**Locking welding clamp: product brief**

**Who needs it**
- Welders and fabricators who tack two pieces of sheet, flat bar or angle edge to edge.
- They need both pieces held flush while one hand is free for the torch.

**What it must do**
- Lock on work from 0 to 35 mm thick, adjusted without tools.
- Keep its setting, so that repeat work needs no readjustment.
- Go on, lock and come off with one gloved hand.
- Press on the work with at least 800 N, for a squeeze of no more than 200 N.
- Release under that load with a press of no more than 150 N.
- Leave the seam open to the torch from both faces, over a strip at least 20 mm wide and 30 mm long.
- Clear a 20 mm upstanding flange on one face of the work.

**Size and mass**
- At most 270 mm long at any setting in the working range, and 75 mm wide.
- At most 55 mm across the closed grip.
- At most 700 g.

**Where it works**
- Weld spatter, grinding dust and damp workshops.
- Thrown into tool boxes; oiled seldom.
- The gripping faces must resist wear from steel edges and scale.

**Volume and maker**
- 50,000 a year.
- The maker is a hand-tool factory that works, welds and hardens steel.
- Dedicated tooling is acceptable at this volume, but there is no automatic assembly line: people put the clamp together at benches with simple fixtures.

**Interfaces**
- None fixed, apart from the work and the hand.

**Design reasoning**

**What the brief asks of the structure**

I size for 1,000 N at the jaws, a quarter above the target. The work may sit unevenly, so one side of a jaw must survive the whole load. Spatter and little oil call for loose pivots and few fine fits.

**Locking with one hand**

1. **A toggle closes the jaw.** A screw clamp has to be turned for every piece. Plain pliers fail on force: with only 60 mm of jaw reach and the remaining 210 mm of the length limit as handle, 800 N needs 800 × 60 / 210 = 230 N, and the hand can't let go. A toggle multiplies force most at the end of its stroke, then locks.

2. **The linkage has four pivots.** The jaw turns at A in the fixed handle. The moving handle joins it at B, 31.5 mm from A, and a link at C, 23 mm from B. The link stands on an adjusting screw. The work acts 83 mm from A and the toggle 31 mm, so the link carries 1,000 × 83 / 31 ≈ 2,700 N. I allow 2,800 N, as the toggle's arm falls to about 30 mm on 35 mm work. Locked, C lies about 0.8 mm past the line of force, so jaw load presses the handle shut.

3. **A screw sets the thickness.** It moves 18 mm to cover 0 to 44 mm of work. The 3/8-16 UNC thread has a lead angle of 3.4°, against a friction angle near 7°, so it doesn't turn under load.

4. **The link rocks on the screw without a pin.** A pin would need a swivel on the turning screw. A ball of 5.1 mm radius on the flat end would see about 6,400 MPa and dent. The heel therefore has a cylindrical sole, 7 mm in radius. About 2,650 N of the link's load acts square to the screw's end: √(2,650 × 115,000 / (π × 7.6 × 7)) ≈ 1,350 MPa. The heel is 8.4 mm wide behind a 6.35 mm slot, so it can't fall out sideways.

**Holding two pieces and leaving the seam open**

5. **Each jaw is a fork.** One broad pad would cover the seam. Separate fingers on a crossbar would depend on more welds for their level. A U cut from one 5 mm plate keeps two 20 mm prongs level, 24 mm apart and 64 mm wide overall. Shared evenly, the load twists the root beside its weld: 500 × 48.5 / (0.28 × 20 × 5²) ≈ 173 MPa of shear on the fixed fork, and about 193 MPa on the moving one. All on one prong doubles that and adds 1,000 × 19 / 83.3 = 228 MPa of bending: √(228² + 3 × 386²) ≈ 706 MPa on the moving fork, so the forks have to be hardened.

6. **The fixed fork has turned tips.** Two flat forks would leave no room for a flange. Tips turned through 90° and reaching 27 mm from the plate's middle leave 24.5 mm. With a reach of 25 mm, a flange 3 mm thick would get only 18.6 mm on 35 mm work, which leans in the jaws.

7. **The moving fork has stepped pads.** The faces are parallel at zero gap and tilt as the jaw opens. A 2 mm step keeps the prongs behind the pads off thin work; each further millimetre would shorten the fixed tips by one. Grooves 0.45 mm deep run across the pads and resist sliding along the prongs. The inner edges and the pads' backs are toothed too.

**Carrying the load in a light frame**

8. **The fixed handle is pressed from 2.5 mm sheet.** A solid 16 mm square bar over the 100 mm of grip would weigh 200 g, against about 75 g for the pressed section, and take the clamp past 700 g. The sheet forms a slotted grip, a collar for the screw and two cheeks 6.35 mm apart.

9. **The forks are welded to upright plates.** A fork lies across the tool and its pivot plate lies along it, so two flat blanks are simpler than one solid shape. The moving fork sits in a 6 mm carrier. A 6 mm support fills the space between the cheeks and braces the fixed fork's root, which would otherwise be held only by thin wall edges.

10. **Shoulder rivets keep the pivots free.** Each 5 mm shank ends in a 4 mm tenon, and its shoulder stops the walls closing on the moving plate. That leaves 0.35 mm of side play. The worst rivet load, 2,900 N, shears the tenon at 1,450 / 12.6 = 115 MPa and bends the shank to about 1,450 × 2.9 / 12.3 = 340 MPa, roughly the soft steel's yield.

**Opening under load**

11. **A lever inside the moving handle releases the toggle.** Pulling the handles apart would take two hands. The lever's tail is 52 mm from its pin and its nose first bears on the link about 10 mm from it, giving roughly 5:1. The nose then rolls up the link for more travel. At rest it lies between link and handle and forms the toggle's stop.

12. **One spring does two jobs.** It opens the jaw and, through the linkage, keeps the heel on the screw. It has 34 coils of 0.9 mm wire, 6 mm outside, at 1.5 N/mm.

**Steel and making**

- Welded pieces, the moving handle and the lever: 16MnCr5. It welds soft and then takes a hard case, 0.3 mm deep at 50 HRC. Weldments are hardened after welding.
- Fixed handle: blank, press, close round a mandrel, weld the collar seam, then drill and tap. This needs one wall thickness.
- Moving handle and lever: blank, press, then drill both walls in line.
- Forks: blank, then bend or step. Both need generous bend radii.
- Carrier and support: blank from the same 6 mm strip; coin and drill the carrier.
- Link: C45, as it isn't welded; blank, upset the heel hot, drill and harden.
- Screw: 23MnB4, headed, rolled and hardened. Rivets: the same steel, headed and left soft for spinning. Lever pin: C10C.
- Nickel, 6 µm, protects everything except the spring. Moving bores are 0.15 mm over their pins, so plating still leaves play.
- No finished parts are bought; the spring is wound from wire.

**Putting it together**

1. Weld support and fixed fork into the fixed handle, and moving fork to carrier, in jigs. Harden, set the prongs level and plate.
2. Feed the link's heel into the grip from the open end of the slot.
3. Pin the lever into the moving handle, then rivet that handle to the carrier at B.
4. Bring the carrier between the cheeks; rivet C, then A.
5. Hook in the spring, run in the screw, oil the pivots and try lock and release.

**Check against the brief**

- Thickness 0 to 35 mm: met, locks on 0 to 44 mm. At 35 mm the jaws stand about 25° out of parallel, so the fixed tips bear on their edges; grip there is to be tested.
- Tool-free setting that stays: met by the knob and, under load, by 3.4° of lead against 7° of friction. Whether knocks turn the screw of an open clamp is to be tested.
- One-handed use in gloves: to be tested.
- Both pieces flush: not shown; the prongs' level needs a tolerance, then a trial.
- 800 N for a 200 N squeeze: to be tested; I estimate 100 N of hand force for 1,000 N.
- Release within 150 N: to be tested; I estimate 40 N oiled and up to 125 N dry. Dry pivots leave the lever little travel in reserve.
- Seam strip, 30 mm long: met. At 20 mm width it is 35 mm long on the fixed side and 44 mm on the moving side.
- Flange of 20 mm: met on thin work, with 24.5 mm. Thicker work leans in the jaws, which takes some of that room; to be tested. On 35 mm work a flange 3 mm thick gets at most (24.5 − 4) × cos 25° − 4 × sin 25° + √(4² − 1.5²) − 0.2 ≈ 20.4 mm. Here 4 mm is the inner radius of the tips' bend, and 0.2 mm is lost at their rounded edges. Flanges 5 mm thick or more miss the 20 mm there; the tips must reach further, or the buyer must limit the flange.
- Length up to 270 mm: met, 225 mm on 7 mm work and 240 mm at the widest setting.
- Width up to 75 mm: met, 64 mm.
- Closed grip up to 55 mm: met, 46 to 48 mm.
- Mass up to 700 g: met, 610 g.
- Wear, corrosion, spatter, dust and falls: to be tested. The bare spring needs galvanised or stainless wire.
- Volume of 50,000 with bench assembly: suited to these processes; not costed.

Weak spots still open:

- Nothing limits the hand. With the screw set too tight, a hard squeeze may exceed 2,000 N at the jaws and 680 MPa in the soft rivets, which then bend. They need hardened or thicker shanks.
- The margins of the fixed handle and the forks rely on their hardened cores, whose strength must be measured on the first batch. The forks' cores must yield above 706 MPa, or the plate must be thicker; the fixed handle's stress is still to be calculated.
- The collar wall is only 1.6 mm beside the thread, and 1.2 mm at the seam; its strength has to be worked out.
- The screw can be run right out; the model has no stop for it. It needs one, such as a staked last thread.

design.py (build123d, millimetres) builds the pieces and their assembly, and ends with product, the parts list, where each made piece names the folder of its shop programs.

FILE: design.py
from math import radians, sqrt

from build123d import *


# Linkage, in the side view (x, z)
A = Vector(-1, 141.5)  # carrier in the fixed handle
B = Vector(-31.5, 133.5)  # moving handle on the carrier
C = Vector(-22.3, 112.5)  # link in the moving handle, 0.8 past the line B-D
D = Vector(0, 53.5)  # the link's heel rocks about this point
E = Vector(-24.5, 63)  # release lever in the moving handle
SPRING_EYE = Vector(-16, 132)
PLATE = 6  # carrier, link and support
GAP = 6.35  # between the walls at A, B and C, and in the grip's slot
RIVET_D, RIVET_TENON, RIVET_HEAD = 5, 4, (7.2, 2.2)  # the shoulder keeps the walls apart
PIN_D, PIN_TENON, PIN_HEAD = 3, 2.4, (4.4, 0.9)
PLAY, RUNNING = 0.1, 0.15  # of a rivet in the walls, and in what turns on it

# Forks: x along the prongs from the root, z toward the fixed handle's back
FORK_W, PRONG_W, FORK_T, FORK_EDGE, TIP_EDGE = 64, 20, 5, 1.2, 0.7
FORK_R = FORK_W / 2
FIXED_ROOT, FIXED_LEAN = Vector(4, 169), 19
NOTCH, NOTCH_PLAY = 2, 0.2  # a notch in each fork's back centres it on the support or the carrier
LEG_AT, LEG_REACH, LEG_BEND = 58.5, 27, 6.5
FIXED_PATH = [(FORK_R, 0), (LEG_AT, 0), (LEG_AT, -LEG_REACH)]
MOVING_ROOT, MOVING_LEAN = Vector(-25, 151.5), 24
STEP, STEP_BEND, TIP = 2, 8, 70
MOVING_PATH = [(FORK_R, 0), (48, 0), (56, STEP), (TIP, STEP)]
TOOTH_PITCH, TOOTH_DEPTH, TEETH_FROM, TEETH_ALONG, TEETH_ACROSS = 1.5, 0.45, 58.5, 8, 11
EDGE_PITCH, EDGE_DEPTH, EDGE_FROM, EDGE_TEETH = 2, 0.8, 26, 22  # inner edges
INSIDE = FORK_R - PRONG_W
EDGE_X = [EDGE_FROM + k * EDGE_PITCH / 2 for k in range(2 * EDGE_TEETH - 1)]
EDGE_SIDE = [(x, sqrt(INSIDE**2 - max(FORK_R - x, 0) ** 2) + (EDGE_DEPTH if k % 2 else -0.3))
             for k, x in enumerate(EDGE_X)]
EDGE_OUTLINE = EDGE_SIDE + [(x, -y) for x, y in reversed(EDGE_SIDE)]
ROW_D, ROW_W, ROW_DEPTH, ROW_AT = 12, 0.5, 0.7, 0.8
ROWS = [(FORK_R, 47, 0), (57, TIP + 2, STEP)]  # from, to, level; the rows pause in the step


def on_fork(root, lean, along, across):
    """A point of a fork's middle plane, in the side view."""
    return root + Vector(across, along).rotate(Axis.Z, lean)


# Fixed handle, about the mouth of its collar
COLLAR = Vector(0, 24)
FIXED_T = 2.5
THREAD, PITCH, THREAD_DEPTH = 9.525, 25.4 / 16, 14  # 3/8-16 UNC
CHEEK = GAP / 2 + FIXED_T
GRIP, NECK = 7.9, 6.35  # half widths; the collar is rolled smaller than the tap drill
GRIP_L, SWEEP_R, SWEEP, CHEEK_L, NOSE_R = 54, 190, 13.5, 38.5, 18
NECK_L = 9.5
SEAM, SEAM_DEPTH, SLOT_FROM = 1.2, 0.4, 12  # the collar's seam opens into the link's slot
NOSE_W = 2 * (NOSE_R + CHEEK)
TAPER_END = GRIP_L + SWEEP_R * radians(SWEEP)
FIXED_ROWS = [  # distance along the spine, half width, depth of the closed section
    [(0, NECK, 12.8), (NECK_L, NECK, 12.8)],
    [(NECK_L, NECK, 12.8), (10.8, 7.3, 15.1), (12.1, 7.78, 16.2), (13.5, GRIP, 16.5)],
    [(13.5, GRIP, 16.5), (44, GRIP, 16.5)],
    [(44, GRIP, 16.5), (47.5, GRIP, 17.3), (51, GRIP, 19.8), (GRIP_L, GRIP, 24)],
    [(GRIP_L + (TAPER_END - GRIP_L) * k / 5, half, NOSE_W) for k, half in enumerate((GRIP, 7.7, 7.1, 6.4, 5.9, CHEEK))],
    [(TAPER_END, CHEEK, NOSE_W), (TAPER_END + CHEEK_L, CHEEK, NOSE_W)],
]
SEAT = [on_fork(FIXED_ROOT - COLLAR, FIXED_LEAN, *p) for p in ((15.5, FORK_T / 2), (-0.4, FORK_T / 2), (-0.4, -9))]
FIXED_RIM = [(-8.4, 0, 0), (30, 0, 0), (30, SEAT[0].Y, 0), (SEAT[0].X, SEAT[0].Y, 1), (SEAT[1].X, SEAT[1].Y, 1),
             (-13.7, 139, 17), (-8, 93, 120), (-7.8, 54, 10), (-8.4, 46, 10)]
FIXED_HOLES = [(A - COLLAR, RIVET_D + PLAY, RIVET_TENON + PLAY)]
TAB_AT, TAB_W, TAB_L, TAB_TURN = Vector(GRIP, 60), 3, 8, 45  # spring tab

# Support, in the fixed fork's side view (across, along)
SUPPORT = [(-FORK_T / 2, 17.5, 0.6), (-8, 13, 1.5), (-8, -9, 2), (4.8, -16.9, 2), (11.5, -6.3, 19), (10, NOTCH, 0.6), (-FORK_T / 2, NOTCH, 0.5)]

# Carrier, about A; a lip takes the root of the fork from the front
LIP = 7
CARRIER_SEAT = [(on_fork(MOVING_ROOT - A, MOVING_LEAN, along, across), r) for along, across, r in (
    (-3.5, 7, 3), (LIP, 6, 1.5), (LIP, FORK_T / 2 + PLAY, 0.8), (NOTCH, FORK_T / 2 + PLAY, 0.5), (NOTCH, -FORK_T / 2, 0.5), (18.5, -FORK_T / 2, 0.8))]
CARRIER = [*((p.X, p.Y, r) for p, r in CARRIER_SEAT),
           (-37, 24.5, 2), (-43, 11, 30), (-36.3, -17.2, 8), (-22, -11.2, 2), (-16, -13.8, 7),
           (8.5, -7.5, 8), (8.5, 9, 8)]
EYE_D, LOBE_T, LOBE_R = 3, 3, 4.5  # coined lobe for the spring's hook

# Bevels round the forks' seats; the welds fill them and stand 4 high on both sides, and their beads are left off
SEAT_W, SEAT_R, CHEEK_BEVEL, CARRIER_BEVEL = FORK_T + 2, 1, 1.6, 1.5
FIXED_SEAT = on_fork(FIXED_ROOT - COLLAR, FIXED_LEAN, -0.4, -1)
MOVING_SEAT = on_fork(MOVING_ROOT - A, MOVING_LEAN, -2.5, -0.5)

# Moving handle, about B
MOVING_T, EAR_T = 2.5, 2  # the ears are coined thinner from outside
MOVING_BACK = [(-3, -131), (-5.9, -107), (-5.5, -91), (-0.4, -68), (0.9, -53), (-0.5, -31), (-4.6, -10), (-9, 10)]
HANDLE, KNEE, EAR = 7, GAP / 2 + MOVING_T, GAP / 2 + EAR_T
MOVING_ROWS = [  # distance along the back, half width, corner radius, how far the back is set back
    [(along, HANDLE, 6.4, 0) for along in range(0, 71, 7)],
    [(70, HANDLE, 6.4, 0), (79, 6.85, 6.2, 0), (88, 6.4, 5.7, 0), (97, 5.85, 5.3, 0), (106, KNEE, 5, 0)],
    [(106, KNEE, 5, 0), (114, KNEE, 4.7, 0), (122.5, KNEE, 4.5, 0)],
    [(122.5, KNEE, 4.5, 0), (124.5, EAR, 4.5, 4)],
    [(124.5, EAR, 4.5, 4), (143, EAR, 4.5, 4)],
]
MOVING_END, TAIL_L, TAIL_W = -123, 14, 15
MOVING_HOLES = [*((p - B, RIVET_D + PLAY, RIVET_TENON + PLAY) for p in (B, C)), (E - B, PIN_D + PLAY, PIN_TENON + PLAY)]
MOVING_RIM = [(-15, MOVING_END - 1, 0), (-1.3, MOVING_END - 1, 0), (-2.4, -104, 60), (-1.3, -89, 25), (10.7, -74, 16),
              (11.7, -52, 100), (15, -24, 30), (3.9, 7.8, 5.6), (-7.8, 4.8, 5.4), (-4, -8, 2), (-0.8, -9.5, 0.6), (-15, -13, 0)]

# Link, about C
SCREW_END = 50.5
HEEL, HEEL_R, HEEL_W = D - C + Vector(0.25, 0), 5.1, 8.4  # an upset ball, wider than the grip's slot, that lies against the grip's back
ROCKER_R = 7  # the heel's sole, which rocks on the flat end of the screw
ROCKER = Vector(0.4, SCREW_END + ROCKER_R) - C
SPUR, SPUR_R = -2.3, 55  # the lever's nose bears first on the spur's low end, and rolls up it toward C
LINK_END = [(HEEL.X - 3.8, HEEL.Y - 1, 1), (HEEL.X + 3.6, HEEL.Y + 1.4, 1)]
LINK = [(4.9, 4.2, 6), (-0.3, 11.3, 2.5), (-6.7, 1.2, 6), (2.7, -14.2, 3), (SPUR, -27.2, SPUR_R), (SPUR, -41, 2), (3, -38.5, 2.5),
        (3.7, -33.5, 1.5), (10.5, -38, 16), *LINK_END, (12.6, -27.5, 2), (8.8, -21.5, 6), (11.7, -16.7, 1)]

# Release lever, about E
LEVER_T = 2
LEVER_BACK = [(3.2, -53), (1.8, -42), (-1.6, -24), (-3.6, -8), (-3.6, 8), (-3.6, 22), (-3.6, 34)]
LEVER, TAIL = HANDLE - MOVING_T - 0.3, 6
LEVER_HALVES = (TAIL, TAIL, TAIL, 5.7, 5, 4.4, LEVER, LEVER, LEVER, LEVER, 4, 3.8, 3.55, 3.3)
LEVER_ROWS = [[(6.7 * k, half, 3.2, 0) for k, half in enumerate(LEVER_HALVES)]]
LEVER_END, LEVER_HOLES = -51.5, [((0, 0), PIN_D + RUNNING, PIN_D + RUNNING)]
NOSE, NOSE_L = (C - E).X + SPUR - 0.2, 33  # with room for the trimmed edges of both
LEVER_RIM = [(-15, LEVER_END - 0.5, 0), (5.5, LEVER_END - 0.5, 0), (4.4, -42, 40), (0.3, -19, 40), (0.6, -9, 6),
             (5, 0.5, 4), (NOSE, 7.5, 3), (NOSE, NOSE_L, 1), (-15, NOSE_L, 0)]

# Spring; the front hook is as short as the rear one
WIRE, SPRING_D, COILS, STRETCH = 0.9, 6, 34, 15
TAB_HOOK = COLLAR + TAB_AT + Vector(1, -7).rotate(Axis.Z, -TAB_TURN)
SPRING_WAY = (SPRING_EYE - TAB_HOOK).normalized()
EYE_HOOK = SPRING_EYE - SPRING_WAY * 0.8
SPRING_L = (EYE_HOOK - TAB_HOOK).length

# Adjusting screw, with a rolled 3/8-16 UNC thread (class 2A after plating) and a rolled diamond knurl
KNOB_D, KNOB_H, KNOB_EDGE = 18.5, 7, 0.8
KNURLS, KNURL_DEPTH, KNURL_ANGLE = 30, 0.4, 30
BLANK_D, THREAD_FROM, POINT_D, POINT_L = 8.4, 9, 7.6, 0.7
THREAD_END = SCREW_END - POINT_L

# Rivets: shank, tenon, head, half the grip, far wall
LONG_RIVET = (RIVET_D, RIVET_TENON, RIVET_HEAD, CHEEK, FIXED_T)
SHORT_RIVET = (RIVET_D, RIVET_TENON, RIVET_HEAD, EAR, EAR_T)
LEVER_PIN = (PIN_D, PIN_TENON, PIN_HEAD, HANDLE, MOVING_T)

MATERIAL = {
    **dict.fromkeys(("Fixed handle", "Fork support", "Fixed fork", "Jaw carrier", "Moving fork", "Moving handle", "Release lever"),
                    "case-hardening steel 16MnCr5"),
    **dict.fromkeys(("Long rivet", "Short rivet", "Adjusting screw"), "bolt steel 23MnB4"),
    "Toggle link": "steel C45", "Lever pin": "cold-heading steel C10C", "Spring": "spring steel",
}


def outline(corners):
    """A face from corners (x, y, radius)."""
    with BuildSketch() as sketch:
        Polygon(*[c[:2] for c in corners], align=None)
        for x, y, r in corners:
            if r:
                fillet(sketch.vertices().sort_by_distance((x, y))[0], r)
    return sketch.sketch


def across(line, share):
    """The plane square to a line of the side view, with x to its right."""
    way = line % share
    return Plane(line @ share, x_dir=(way.Y, -way.X, 0), z_dir=way)


def channel(back, runs, depth, inset, least=0):
    """The form of a pressed channel that opens to the right of its back; inset by the wall, its inside, of a least half width."""
    line = Spline(*back)
    with BuildPart() as form:
        for run in runs:
            for along, half, corner, behind in run:
                with BuildSketch(across(line, along / line.length)) as section, Locations((inset - behind, 0)):
                    Rectangle(depth + behind, 2 * max(half - inset, least), align=(Align.MIN, Align.CENTER))
                    fillet(section.vertices().group_by(Axis.X)[0], corner - inset)
            loft()
    return form.part


def fixed_form(inset, least_depth=0):
    """The form of the fixed handle; with a least depth, its grip is still open."""
    with BuildLine() as spine:
        grip = Line((0, 0), (0, GRIP_L))
        bow = JernArc(grip @ 1, grip % 1, SWEEP_R, -SWEEP)
        PolarLine(bow @ 1, CHEEK_L, direction=bow % 1)
    line = spine.wire()
    with BuildPart() as form:
        for run in FIXED_ROWS:
            for along, half, depth in run:
                depth = max(depth, least_depth)
                with BuildSketch(across(line, along / line.length)), Locations((half - depth / 2, 0)):
                    SlotOverall(depth - 2 * inset, 2 * (half - inset))
            loft()
        end = across(line, 1).shift_origin(across(line, 1).from_local_coords((-NOSE_R, 0)))
        with BuildSketch(end):
            SlotOverall(NOSE_W - 2 * inset, GAP + 2 * (FIXED_T - inset))
            split(bisect_by=Plane.YZ)
        revolve(axis=Axis(end.origin, (0, 0, 1)), revolution_arc=180)
    return form.part


def moving_form(inset):
    return channel(MOVING_BACK, MOVING_ROWS, 25, inset, GAP / 2)


def lever_form(inset):
    return channel(LEVER_BACK, LEVER_ROWS, 14, inset)


def pressing(outside, inside, rim, holes, tail=None):
    """A pressed shell, trimmed to its rim in the side view and round at its tail, with holes (place, near and far diameter) in its walls."""
    with BuildPart() as shell:
        add(outside)
        if tail:
            with BuildSketch(Plane.YZ), Locations((tail + TAIL_L, 0)):
                Ellipse(TAIL_L, TAIL_W / 2)
                Rectangle(200, TAIL_W, align=(Align.MIN, Align.CENTER))
            extrude(amount=30, both=True, mode=Mode.INTERSECT)
        extrude(outline(rim), 20, both=True, mode=Mode.INTERSECT)
        add(inside, mode=Mode.SUBTRACT)
        for place, near, far in holes:
            with Locations(place):
                Cylinder(near / 2, 20, align=(Align.CENTER, Align.CENTER, Align.MIN), mode=Mode.SUBTRACT)
                Cylinder(far / 2, 20, align=(Align.CENTER, Align.CENTER, Align.MAX), mode=Mode.SUBTRACT)
    return shell.part


def weld_bevel(root, lean, half, depth):
    """What a 45 degree bevel takes from both faces round a fork's seat."""
    with BuildPart() as bevel:
        for out in (0, 2 * depth):
            with BuildSketch(Location(root, lean) * Pos(0, -out, half - depth + out)):
                RectangleRounded(SEAT_W + 2 * out, 30 + 2 * out, SEAT_R + out, align=(Align.CENTER, Align.MIN))
        loft()
        mirror(about=Plane.XY)
    return bevel.part


def spring_tab():
    """The tab that is lanced from the fixed handle's back, and the window that it leaves."""
    corner = (Align.MAX, Align.MAX, Align.CENTER)
    return (Location(TAB_AT, -TAB_TURN) * Box(FIXED_T, TAB_L, TAB_W, align=corner, mode=Mode.PRIVATE),
            Pos(TAB_AT + Vector(1, 0)) * Box(FIXED_T + 2, TAB_L, TAB_W, align=corner, mode=Mode.PRIVATE))


def fixed_trough(least_depth=0):
    """The fixed handle with its seat and tab; with a least depth, before its grip is rolled shut."""
    tab, window = spring_tab()
    with BuildPart() as trough:
        add(pressing(fixed_form(0, least_depth), fixed_form(FIXED_T, least_depth), FIXED_RIM, FIXED_HOLES))
        add(weld_bevel(FIXED_SEAT, FIXED_LEAN, CHEEK, CHEEK_BEVEL), mode=Mode.SUBTRACT)
        add(window, mode=Mode.SUBTRACT)
        add(tab)
    return trough.part


def make_fixed_handle():
    with BuildPart() as handle:
        add(fixed_trough())
        with BuildSketch(Plane.YZ):
            Polygon((NECK_L + 0.2, -SEAM / 2), (SLOT_FROM, -GAP / 2), (GRIP_L, -GAP / 2),
                    (GRIP_L, GAP / 2), (SLOT_FROM, GAP / 2), (NECK_L + 0.2, SEAM / 2), align=None)
        extrude(amount=-12, mode=Mode.SUBTRACT)
        with Locations((SEAM_DEPTH - NECK, 0)):
            Box(3, SLOT_FROM, SEAM, align=(Align.MAX, Align.MIN, Align.CENTER), mode=Mode.SUBTRACT)
        with BuildSketch(Plane.XZ):
            Circle(THREAD / 2)
        extrude(amount=-THREAD_DEPTH, mode=Mode.SUBTRACT)
    return handle.part


def make_moving_handle():
    return pressing(moving_form(0), moving_form(MOVING_T), MOVING_RIM, MOVING_HOLES, MOVING_END)


def make_release_lever():
    return pressing(lever_form(0), lever_form(LEVER_T), LEVER_RIM, LEVER_HOLES, LEVER_END)


def make_spring():
    """The extension spring as fitted, from hook to hook."""
    with BuildPart() as spring:
        with BuildSketch():
            Circle(SPRING_D / 2)
            Circle(SPRING_D / 2 - WIRE, mode=Mode.SUBTRACT)
        extrude(amount=SPRING_L)
    return spring.part


def fork(path, bend, seat):
    """A U of plate whose prongs follow a path, notched for a seat of that thickness."""
    middle = FORK_R - PRONG_W / 2
    with BuildPart() as jaw:
        with BuildSketch(Plane.YZ.offset(FORK_R)) as section, Locations((middle, 0)):
            RectangleRounded(PRONG_W, FORK_T, FORK_EDGE)
        with BuildLine(Plane.XZ.offset(-middle)) as prong:
            FilletPolyline(*path, radius=bend)
        sweep()
        fillet(jaw.faces().sort_by_distance(prong.wire() @ 1)[0].edges(), TIP_EDGE)
        revolve(section.sketch, Axis((FORK_R, 0, 0), (0, 0, 1)), 90)
        mirror(about=Plane.XZ)
        Box(2 * NOTCH, seat + NOTCH_PLAY, FORK_T + 1, mode=Mode.SUBTRACT)
        chamfer(jaw.edges().filter_by(Axis.Y).filter_by_position(Axis.X, NOTCH, NOTCH + 0.01), 0.5)
    return jaw.part


def make_fixed_fork():
    return fork(FIXED_PATH, LEG_BEND, PLATE)


def coined_fork():
    """The moving fork with the teeth on its pads."""
    vee = TOOTH_DEPTH + 0.2
    with BuildPart() as jaw:
        add(fork(MOVING_PATH, STEP_BEND, PLATE - 2 * CARRIER_BEVEL))
        with BuildSketch(Plane.XZ), Locations((TEETH_FROM, STEP)):
            with GridLocations(TOOTH_PITCH, FORK_T + 0.4, TEETH_ALONG, 2, align=(Align.MIN, Align.CENTER)):
                RegularPolygon(vee, 4)
        extrude(amount=FORK_R, both=True, mode=Mode.SUBTRACT)
        with BuildSketch(Plane.YZ.offset(TEETH_FROM)), Locations((0, STEP - FORK_T / 2 - 0.2)):
            with GridLocations(FORK_W - PRONG_W, 0, 2, 1), GridLocations(TOOTH_PITCH, 0, TEETH_ACROSS, 1):
                RegularPolygon(vee, 4)
        extrude(amount=TIP - TEETH_FROM, mode=Mode.SUBTRACT)
    return jaw.part


def make_moving_fork():
    with BuildPart() as jaw:
        add(coined_fork())
        with BuildSketch():
            Polygon(*EDGE_OUTLINE, align=None)
        extrude(amount=10, both=True, mode=Mode.SUBTRACT)
        for start, end, level in ROWS:
            with BuildSketch(*[Plane.XY.offset(level + z) for z in (ROW_AT, -ROW_AT)]), Locations(((start + end) / 2, 0)):
                RectangleRounded(end - start + ROW_D, 2 * (INSIDE + ROW_DEPTH), ROW_D / 2)
            extrude(amount=ROW_W / 2, both=True, mode=Mode.SUBTRACT)
    return jaw.part


def make_fork_support():
    with BuildPart() as support:
        extrude(outline(SUPPORT), PLATE / 2, both=True)
    return support.part


def coined_carrier():
    """The carrier with its bevel and lobe, before it is drilled."""
    depth = (PLATE - LOBE_T) / 2
    with BuildPart() as carrier:
        extrude(outline(CARRIER), PLATE / 2, both=True)
        add(weld_bevel(MOVING_SEAT, MOVING_LEAN, PLATE / 2, CARRIER_BEVEL), mode=Mode.SUBTRACT)
        for side in (1, -1):
            with Locations(Plane(SPRING_EYE - A, z_dir=(0, 0, side)).offset(LOBE_T / 2)):
                Cone(LOBE_R, LOBE_R + depth, depth, align=(Align.CENTER, Align.CENTER, Align.MIN), mode=Mode.SUBTRACT)
    return carrier.part


def make_jaw_carrier():
    with BuildPart() as carrier:
        add(coined_carrier())
        with Locations((0, 0), B - A):
            Hole((RIVET_D + RUNNING) / 2)
        with Locations(SPRING_EYE - A):
            Hole(EYE_D / 2)
    return carrier.part


def upset_link():
    """The link with its heel, before it is drilled."""
    with BuildPart() as link:
        with Locations(HEEL):
            Sphere(HEEL_R, rotation=(0, 0, 110))
        with Locations(ROCKER):
            Cylinder(ROCKER_R, HEEL_W, mode=Mode.INTERSECT)
        extrude(outline(LINK), PLATE / 2, both=True)
    return link.part


def make_toggle_link():
    with BuildPart() as link:
        add(upset_link())
        Hole((RIVET_D + RUNNING) / 2)
    return link.part


def screw(shank):
    """The screw, with its thread at the given diameter."""
    knob, blank = KNOB_D / 2, BLANK_D / 2
    with BuildPart() as part:
        with BuildSketch(Plane.XZ) as half:
            with BuildLine():
                Polyline((POINT_D / 2, SCREW_END), (0, SCREW_END), (0, 0), (knob, 0), (knob, KNOB_H), (blank, KNOB_H), (blank, THREAD_FROM))
                if shank > BLANK_D:
                    Polyline((blank, THREAD_FROM), (shank / 2, THREAD_FROM), (shank / 2, THREAD_END - 0.5), (blank, THREAD_END))
                else:
                    Line((blank, THREAD_FROM), (blank, THREAD_END))
                Line((blank, THREAD_END), (POINT_D / 2, SCREW_END))
            make_face()
            fillet(half.vertices().group_by(Axis.X)[-1], KNOB_EDGE)
        revolve(axis=Axis.Z)
    return part.part


def make_adjusting_screw():
    with BuildPart() as part:
        add(screw(THREAD))
        for lean in (KNURL_ANGLE, -KNURL_ANGLE):
            groove = Pos(KNOB_D / 2 + KNURL_DEPTH, 0, KNOB_H / 2) * Rot(lean, 0, 0)
            with BuildSketch(*[place * groove for place in PolarLocations(0, KNURLS)]):
                RegularPolygon(2 * KNURL_DEPTH, 4)
            extrude(amount=KNOB_H / 2, both=True, mode=Mode.SUBTRACT)
    return part.part


def rivet(d, tenon, head, half, wall):
    """A shoulder rivet as set, with a dome at each end; its tenon lies in the far wall."""
    r, top = head[0] / 2, half + head[1]
    with BuildPart() as pin:
        with BuildSketch(Plane.XZ):
            with BuildLine():
                Polyline((r, -half), (tenon / 2, -half), (tenon / 2, wall - half), (d / 2, wall - half), (d / 2, half), (r, half))
                TangentArc((0, top), (r, half), tangent=(1, 0))
                TangentArc((0, -top), (r, -half), tangent=(1, 0))
                Line((0, top), (0, -top))
            make_face()
        revolve(axis=Axis.Z)
    return pin.part


def make_long_rivet():
    return rivet(*LONG_RIVET)

def make_short_rivet():
    return rivet(*SHORT_RIVET)


def make_lever_pin():
    return rivet(*LEVER_PIN)


def at(point, lean=0):
    """Stands a piece that is drawn in the side view at a point of the clamp."""
    return Pos(point.X, 0, point.Y) * Rot(90, 0, 0) * Rot(0, 0, lean)


if __name__ == "__main__":
    long_rivet = make_long_rivet()

    as_fork = Plane((0, 0, 0), x_dir=(0, 1, 0), z_dir=(1, 0, 0)).location
    assembly = Compound(children=[
        at(COLLAR) * make_fixed_handle(),  # Fixed handle-1
        at(FIXED_ROOT, FIXED_LEAN) * make_fork_support(),  # Fork support-1
        at(FIXED_ROOT, FIXED_LEAN) * as_fork * make_fixed_fork(),  # Fixed fork-1
        at(A) * make_jaw_carrier(),  # Jaw carrier-1
        at(MOVING_ROOT, MOVING_LEAN) * as_fork * make_moving_fork(),  # Moving fork-1
        at(B) * make_moving_handle(),  # Moving handle-1
        at(C) * make_toggle_link(),  # Toggle link-1
        at(E) * make_release_lever(),  # Release lever-1
        Location() * make_adjusting_screw(),  # Adjusting screw-1
        at(A) * long_rivet,  # Long rivet-1
        at(C) * long_rivet,  # Long rivet-2
        at(B) * make_short_rivet(),  # Short rivet-1
        at(E) * make_lever_pin(),  # Lever pin-1
        at(TAB_HOOK) * Plane((0, 0, 0), x_dir=(0, 0, 1), z_dir=SPRING_WAY).location * make_spring(),  # Spring-1
    ])

    def xyz(point):
        return [point.X, 0, point.Y]

    def piece(name, **more):
        return {name: {"folder": name.lower().replace(" ", "_"), "material": MATERIAL[name], "finish": "nickel", **more}}

    PIVOT = [0, 1, 0]
    OPEN, RELEASED, SCREWED_OUT, SCREWED_IN = -55, 13, -3420, 660  # degrees of the handle, the lever and the screw
    GRIP_FORCE = 1000
    TIPS = on_fork(FIXED_ROOT, FIXED_LEAN, LEG_AT, -LEG_REACH)
    PADS = on_fork(MOVING_ROOT, MOVING_LEAN, 64, STEP + FORK_T / 2)
    product = {
        "name": "Locking welding clamp",
        "yearly": 50000,
        "pieces": {
            **piece("Fixed handle", threads=[{"male": False, "d": THREAD, "pitch": PITCH, "from": [0, 0, 0], "to": [0, NECK_L, 0]}]),
            **piece("Fork support"),
            **piece("Fixed fork"),
            **piece("Jaw carrier"),
            **piece("Moving fork"),
            **piece("Moving handle"),
            **piece("Toggle link"),
            **piece("Release lever"),
            **piece("Adjusting screw", threads=[{"male": True, "d": THREAD, "pitch": PITCH,
                                                 "from": [0, 0, THREAD_FROM], "to": [0, 0, THREAD_END]}]),
            **piece("Long rivet", set=True),
            **piece("Short rivet", set=True),
            **piece("Lever pin", set=True),
            **piece("Spring", finish="spring steel", flexible=True),
        },
        "bodies": {
            "frame": ["Fixed handle-1", "Fork support-1", "Fixed fork-1", "Long rivet-1"],
            "jaw": ["Jaw carrier-1", "Moving fork-1"],
            "handle": ["Moving handle-1", "Short rivet-1", "Long rivet-2", "Lever pin-1"],
            "link": ["Toggle link-1"],
            "lever": ["Release lever-1"],
            "screw": ["Adjusting screw-1"],
        },
        "joins": [  # welded in a jig that holds the prongs level; the rivets are spun over on their shoulders
            ["Fork support-1", "Fixed handle-1", "weld"], ["Fixed fork-1", "Fixed handle-1", "weld"],
            ["Fixed fork-1", "Fork support-1", "weld"], ["Moving fork-1", "Jaw carrier-1", "weld"],
            ["Long rivet-1", "Fixed handle-1", "stake"], ["Short rivet-1", "Moving handle-1", "stake"],
            ["Long rivet-2", "Moving handle-1", "stake"], ["Lever pin-1", "Moving handle-1", "stake"],
        ],
        "joints": [
            {"name": "jaw", "type": "hinge", "on": "frame", "moves": "jaw", "at": xyz(A), "axis": PIVOT},
            # The range locks the jaws at 44 to 0. With the handle open the screw goes further in, which sets the force on thin work,
            # and no stop keeps it from being run right out
            {"name": "adjust", "type": "screw", "on": "frame", "moves": "screw", "at": [0, 0, 0], "axis": [0, 0, 1], "pitch": PITCH,
             "range": [SCREWED_OUT, SCREWED_IN], "after": {"toggle": 0}},
            {"name": "heel", "type": "turn-slide", "on": "frame", "moves": "link", "at": xyz(D), "axis": [0, 0, 1],
             "about": PIVOT, "range": {}},
            {"name": "toggle", "type": "hinge", "on": "link", "moves": "handle", "at": xyz(C), "axis": [0, -1, 0],
             "range": [OPEN, 0], "holds_by": "hand"},
            # The lever itself pushes the toggle open this far
            {"name": "release", "type": "hinge", "on": "handle", "moves": "lever", "at": xyz(E), "axis": PIVOT,
             "range": [0, RELEASED], "after": {"toggle": -12.5}, "holds_by": "hand"},
        ],
        "loops": [{"between": ["handle", "jaw"], "at": xyz(B), "axis": PIVOT},
                  # The screw's end only pushes on the heel, which the spring keeps seated
                  {"between": ["link", "screw"], "at": xyz(D), "axis": [0, 0, 1]}],
        "stops": [{"joint": "toggle", "at": 0, "between": ["Toggle link-1", "Release lever-1"]},
                  {"joint": "toggle", "at": OPEN, "between": ["Toggle link-1", "Moving handle-1"]},
                  {"joint": "release", "at": RELEASED, "between": ["Release lever-1", "Moving handle-1"]},
                  {"joint": "release", "at": 0, "between": ["Release lever-1", "Moving handle-1"]},
                  {"joint": "adjust", "at": SCREWED_IN, "between": ["Moving fork-1", "Fixed fork-1"]}],
        "springs": [{"copy": "Spring-1", "from": ["frame", xyz(TAB_HOOK)], "to": ["jaw", xyz(EYE_HOOK)]}],
        "order": [
            {"put": ["Fixed handle-1"]},
            {"put": ["Fork support-1"], "from": [-1, 0, 0], "travel": 40},
            {"put": ["Fixed fork-1"], "from": xyz(on_fork(Vector(), FIXED_LEAN, 1, 0)), "travel": 30},
            {"put": ["Toggle link-1"], "path": [[0, 0, 14], [-5.5, 0, 11.5], [-35, 0, 0]]},
            {"group": "linkage", "steps": [
                {"put": ["Jaw carrier-1"]},
                {"put": ["Moving fork-1"], "from": xyz(on_fork(Vector(), MOVING_LEAN, 1, 0)), "travel": 30},
                {"group": "handle", "steps": [
                    {"put": ["Moving handle-1"]},
                    {"put": ["Release lever-1"], "from": [1, 0, 0], "travel": 25},
                    {"put": ["Lever pin-1"], "from": [0, -1, 0], "travel": 25}]},
                {"put": ["@handle"], "from": [0, 0, -1], "travel": 25},
                {"put": ["Short rivet-1"], "from": [0, -1, 0], "travel": 25}]},
            {"put": ["@linkage"], "from": [-1, 0, 0], "travel": 40},
            {"put": ["Long rivet-2"], "from": [0, -1, 0], "travel": 25},
            {"put": ["Long rivet-1"], "from": [0, -1, 0], "travel": 25},
            {"put": ["Spring-1"], "in_place": "opened"},  # hooked on the tab and stretched into the lobe with a rod
            {"put": ["Adjusting screw-1"], "from": [0, 0, -1], "travel": 35},
        ],
        "show": [
            {"move": {"toggle": -12.3, "release": 12.8}, "seconds": 0.8},
            {"move": {"toggle": -54, "release": 0}, "seconds": 0.9},
            {"move": {"adjust": -3400, "toggle": -54}, "seconds": 1.3},
            {"move": {"adjust": 650, "toggle": -54}, "seconds": 1.5},
            {"move": {"adjust": 650, "toggle": 0}, "seconds": 1.5},
        ],
        "spec": {
            "size": [None, FORK_W, 225],
            "grams": 610,
            "work": [{"drive": "toggle", "by": "hand", "out": "jaw", "travel": 12, "newtons": GRIP_FORCE * (TIPS - A).length}],
            "loads": [{"on": copy, "newtons": GRIP_FORCE, "way": xyz(Vector(way, 0).rotate(Axis.Z, lean)), "at": xyz(point)}
                      for copy, way, lean, point in (("Fixed fork-1", 1, FIXED_LEAN, TIPS), ("Moving fork-1", -1, MOVING_LEAN, PADS))],
        },
        "stands": False,
    }
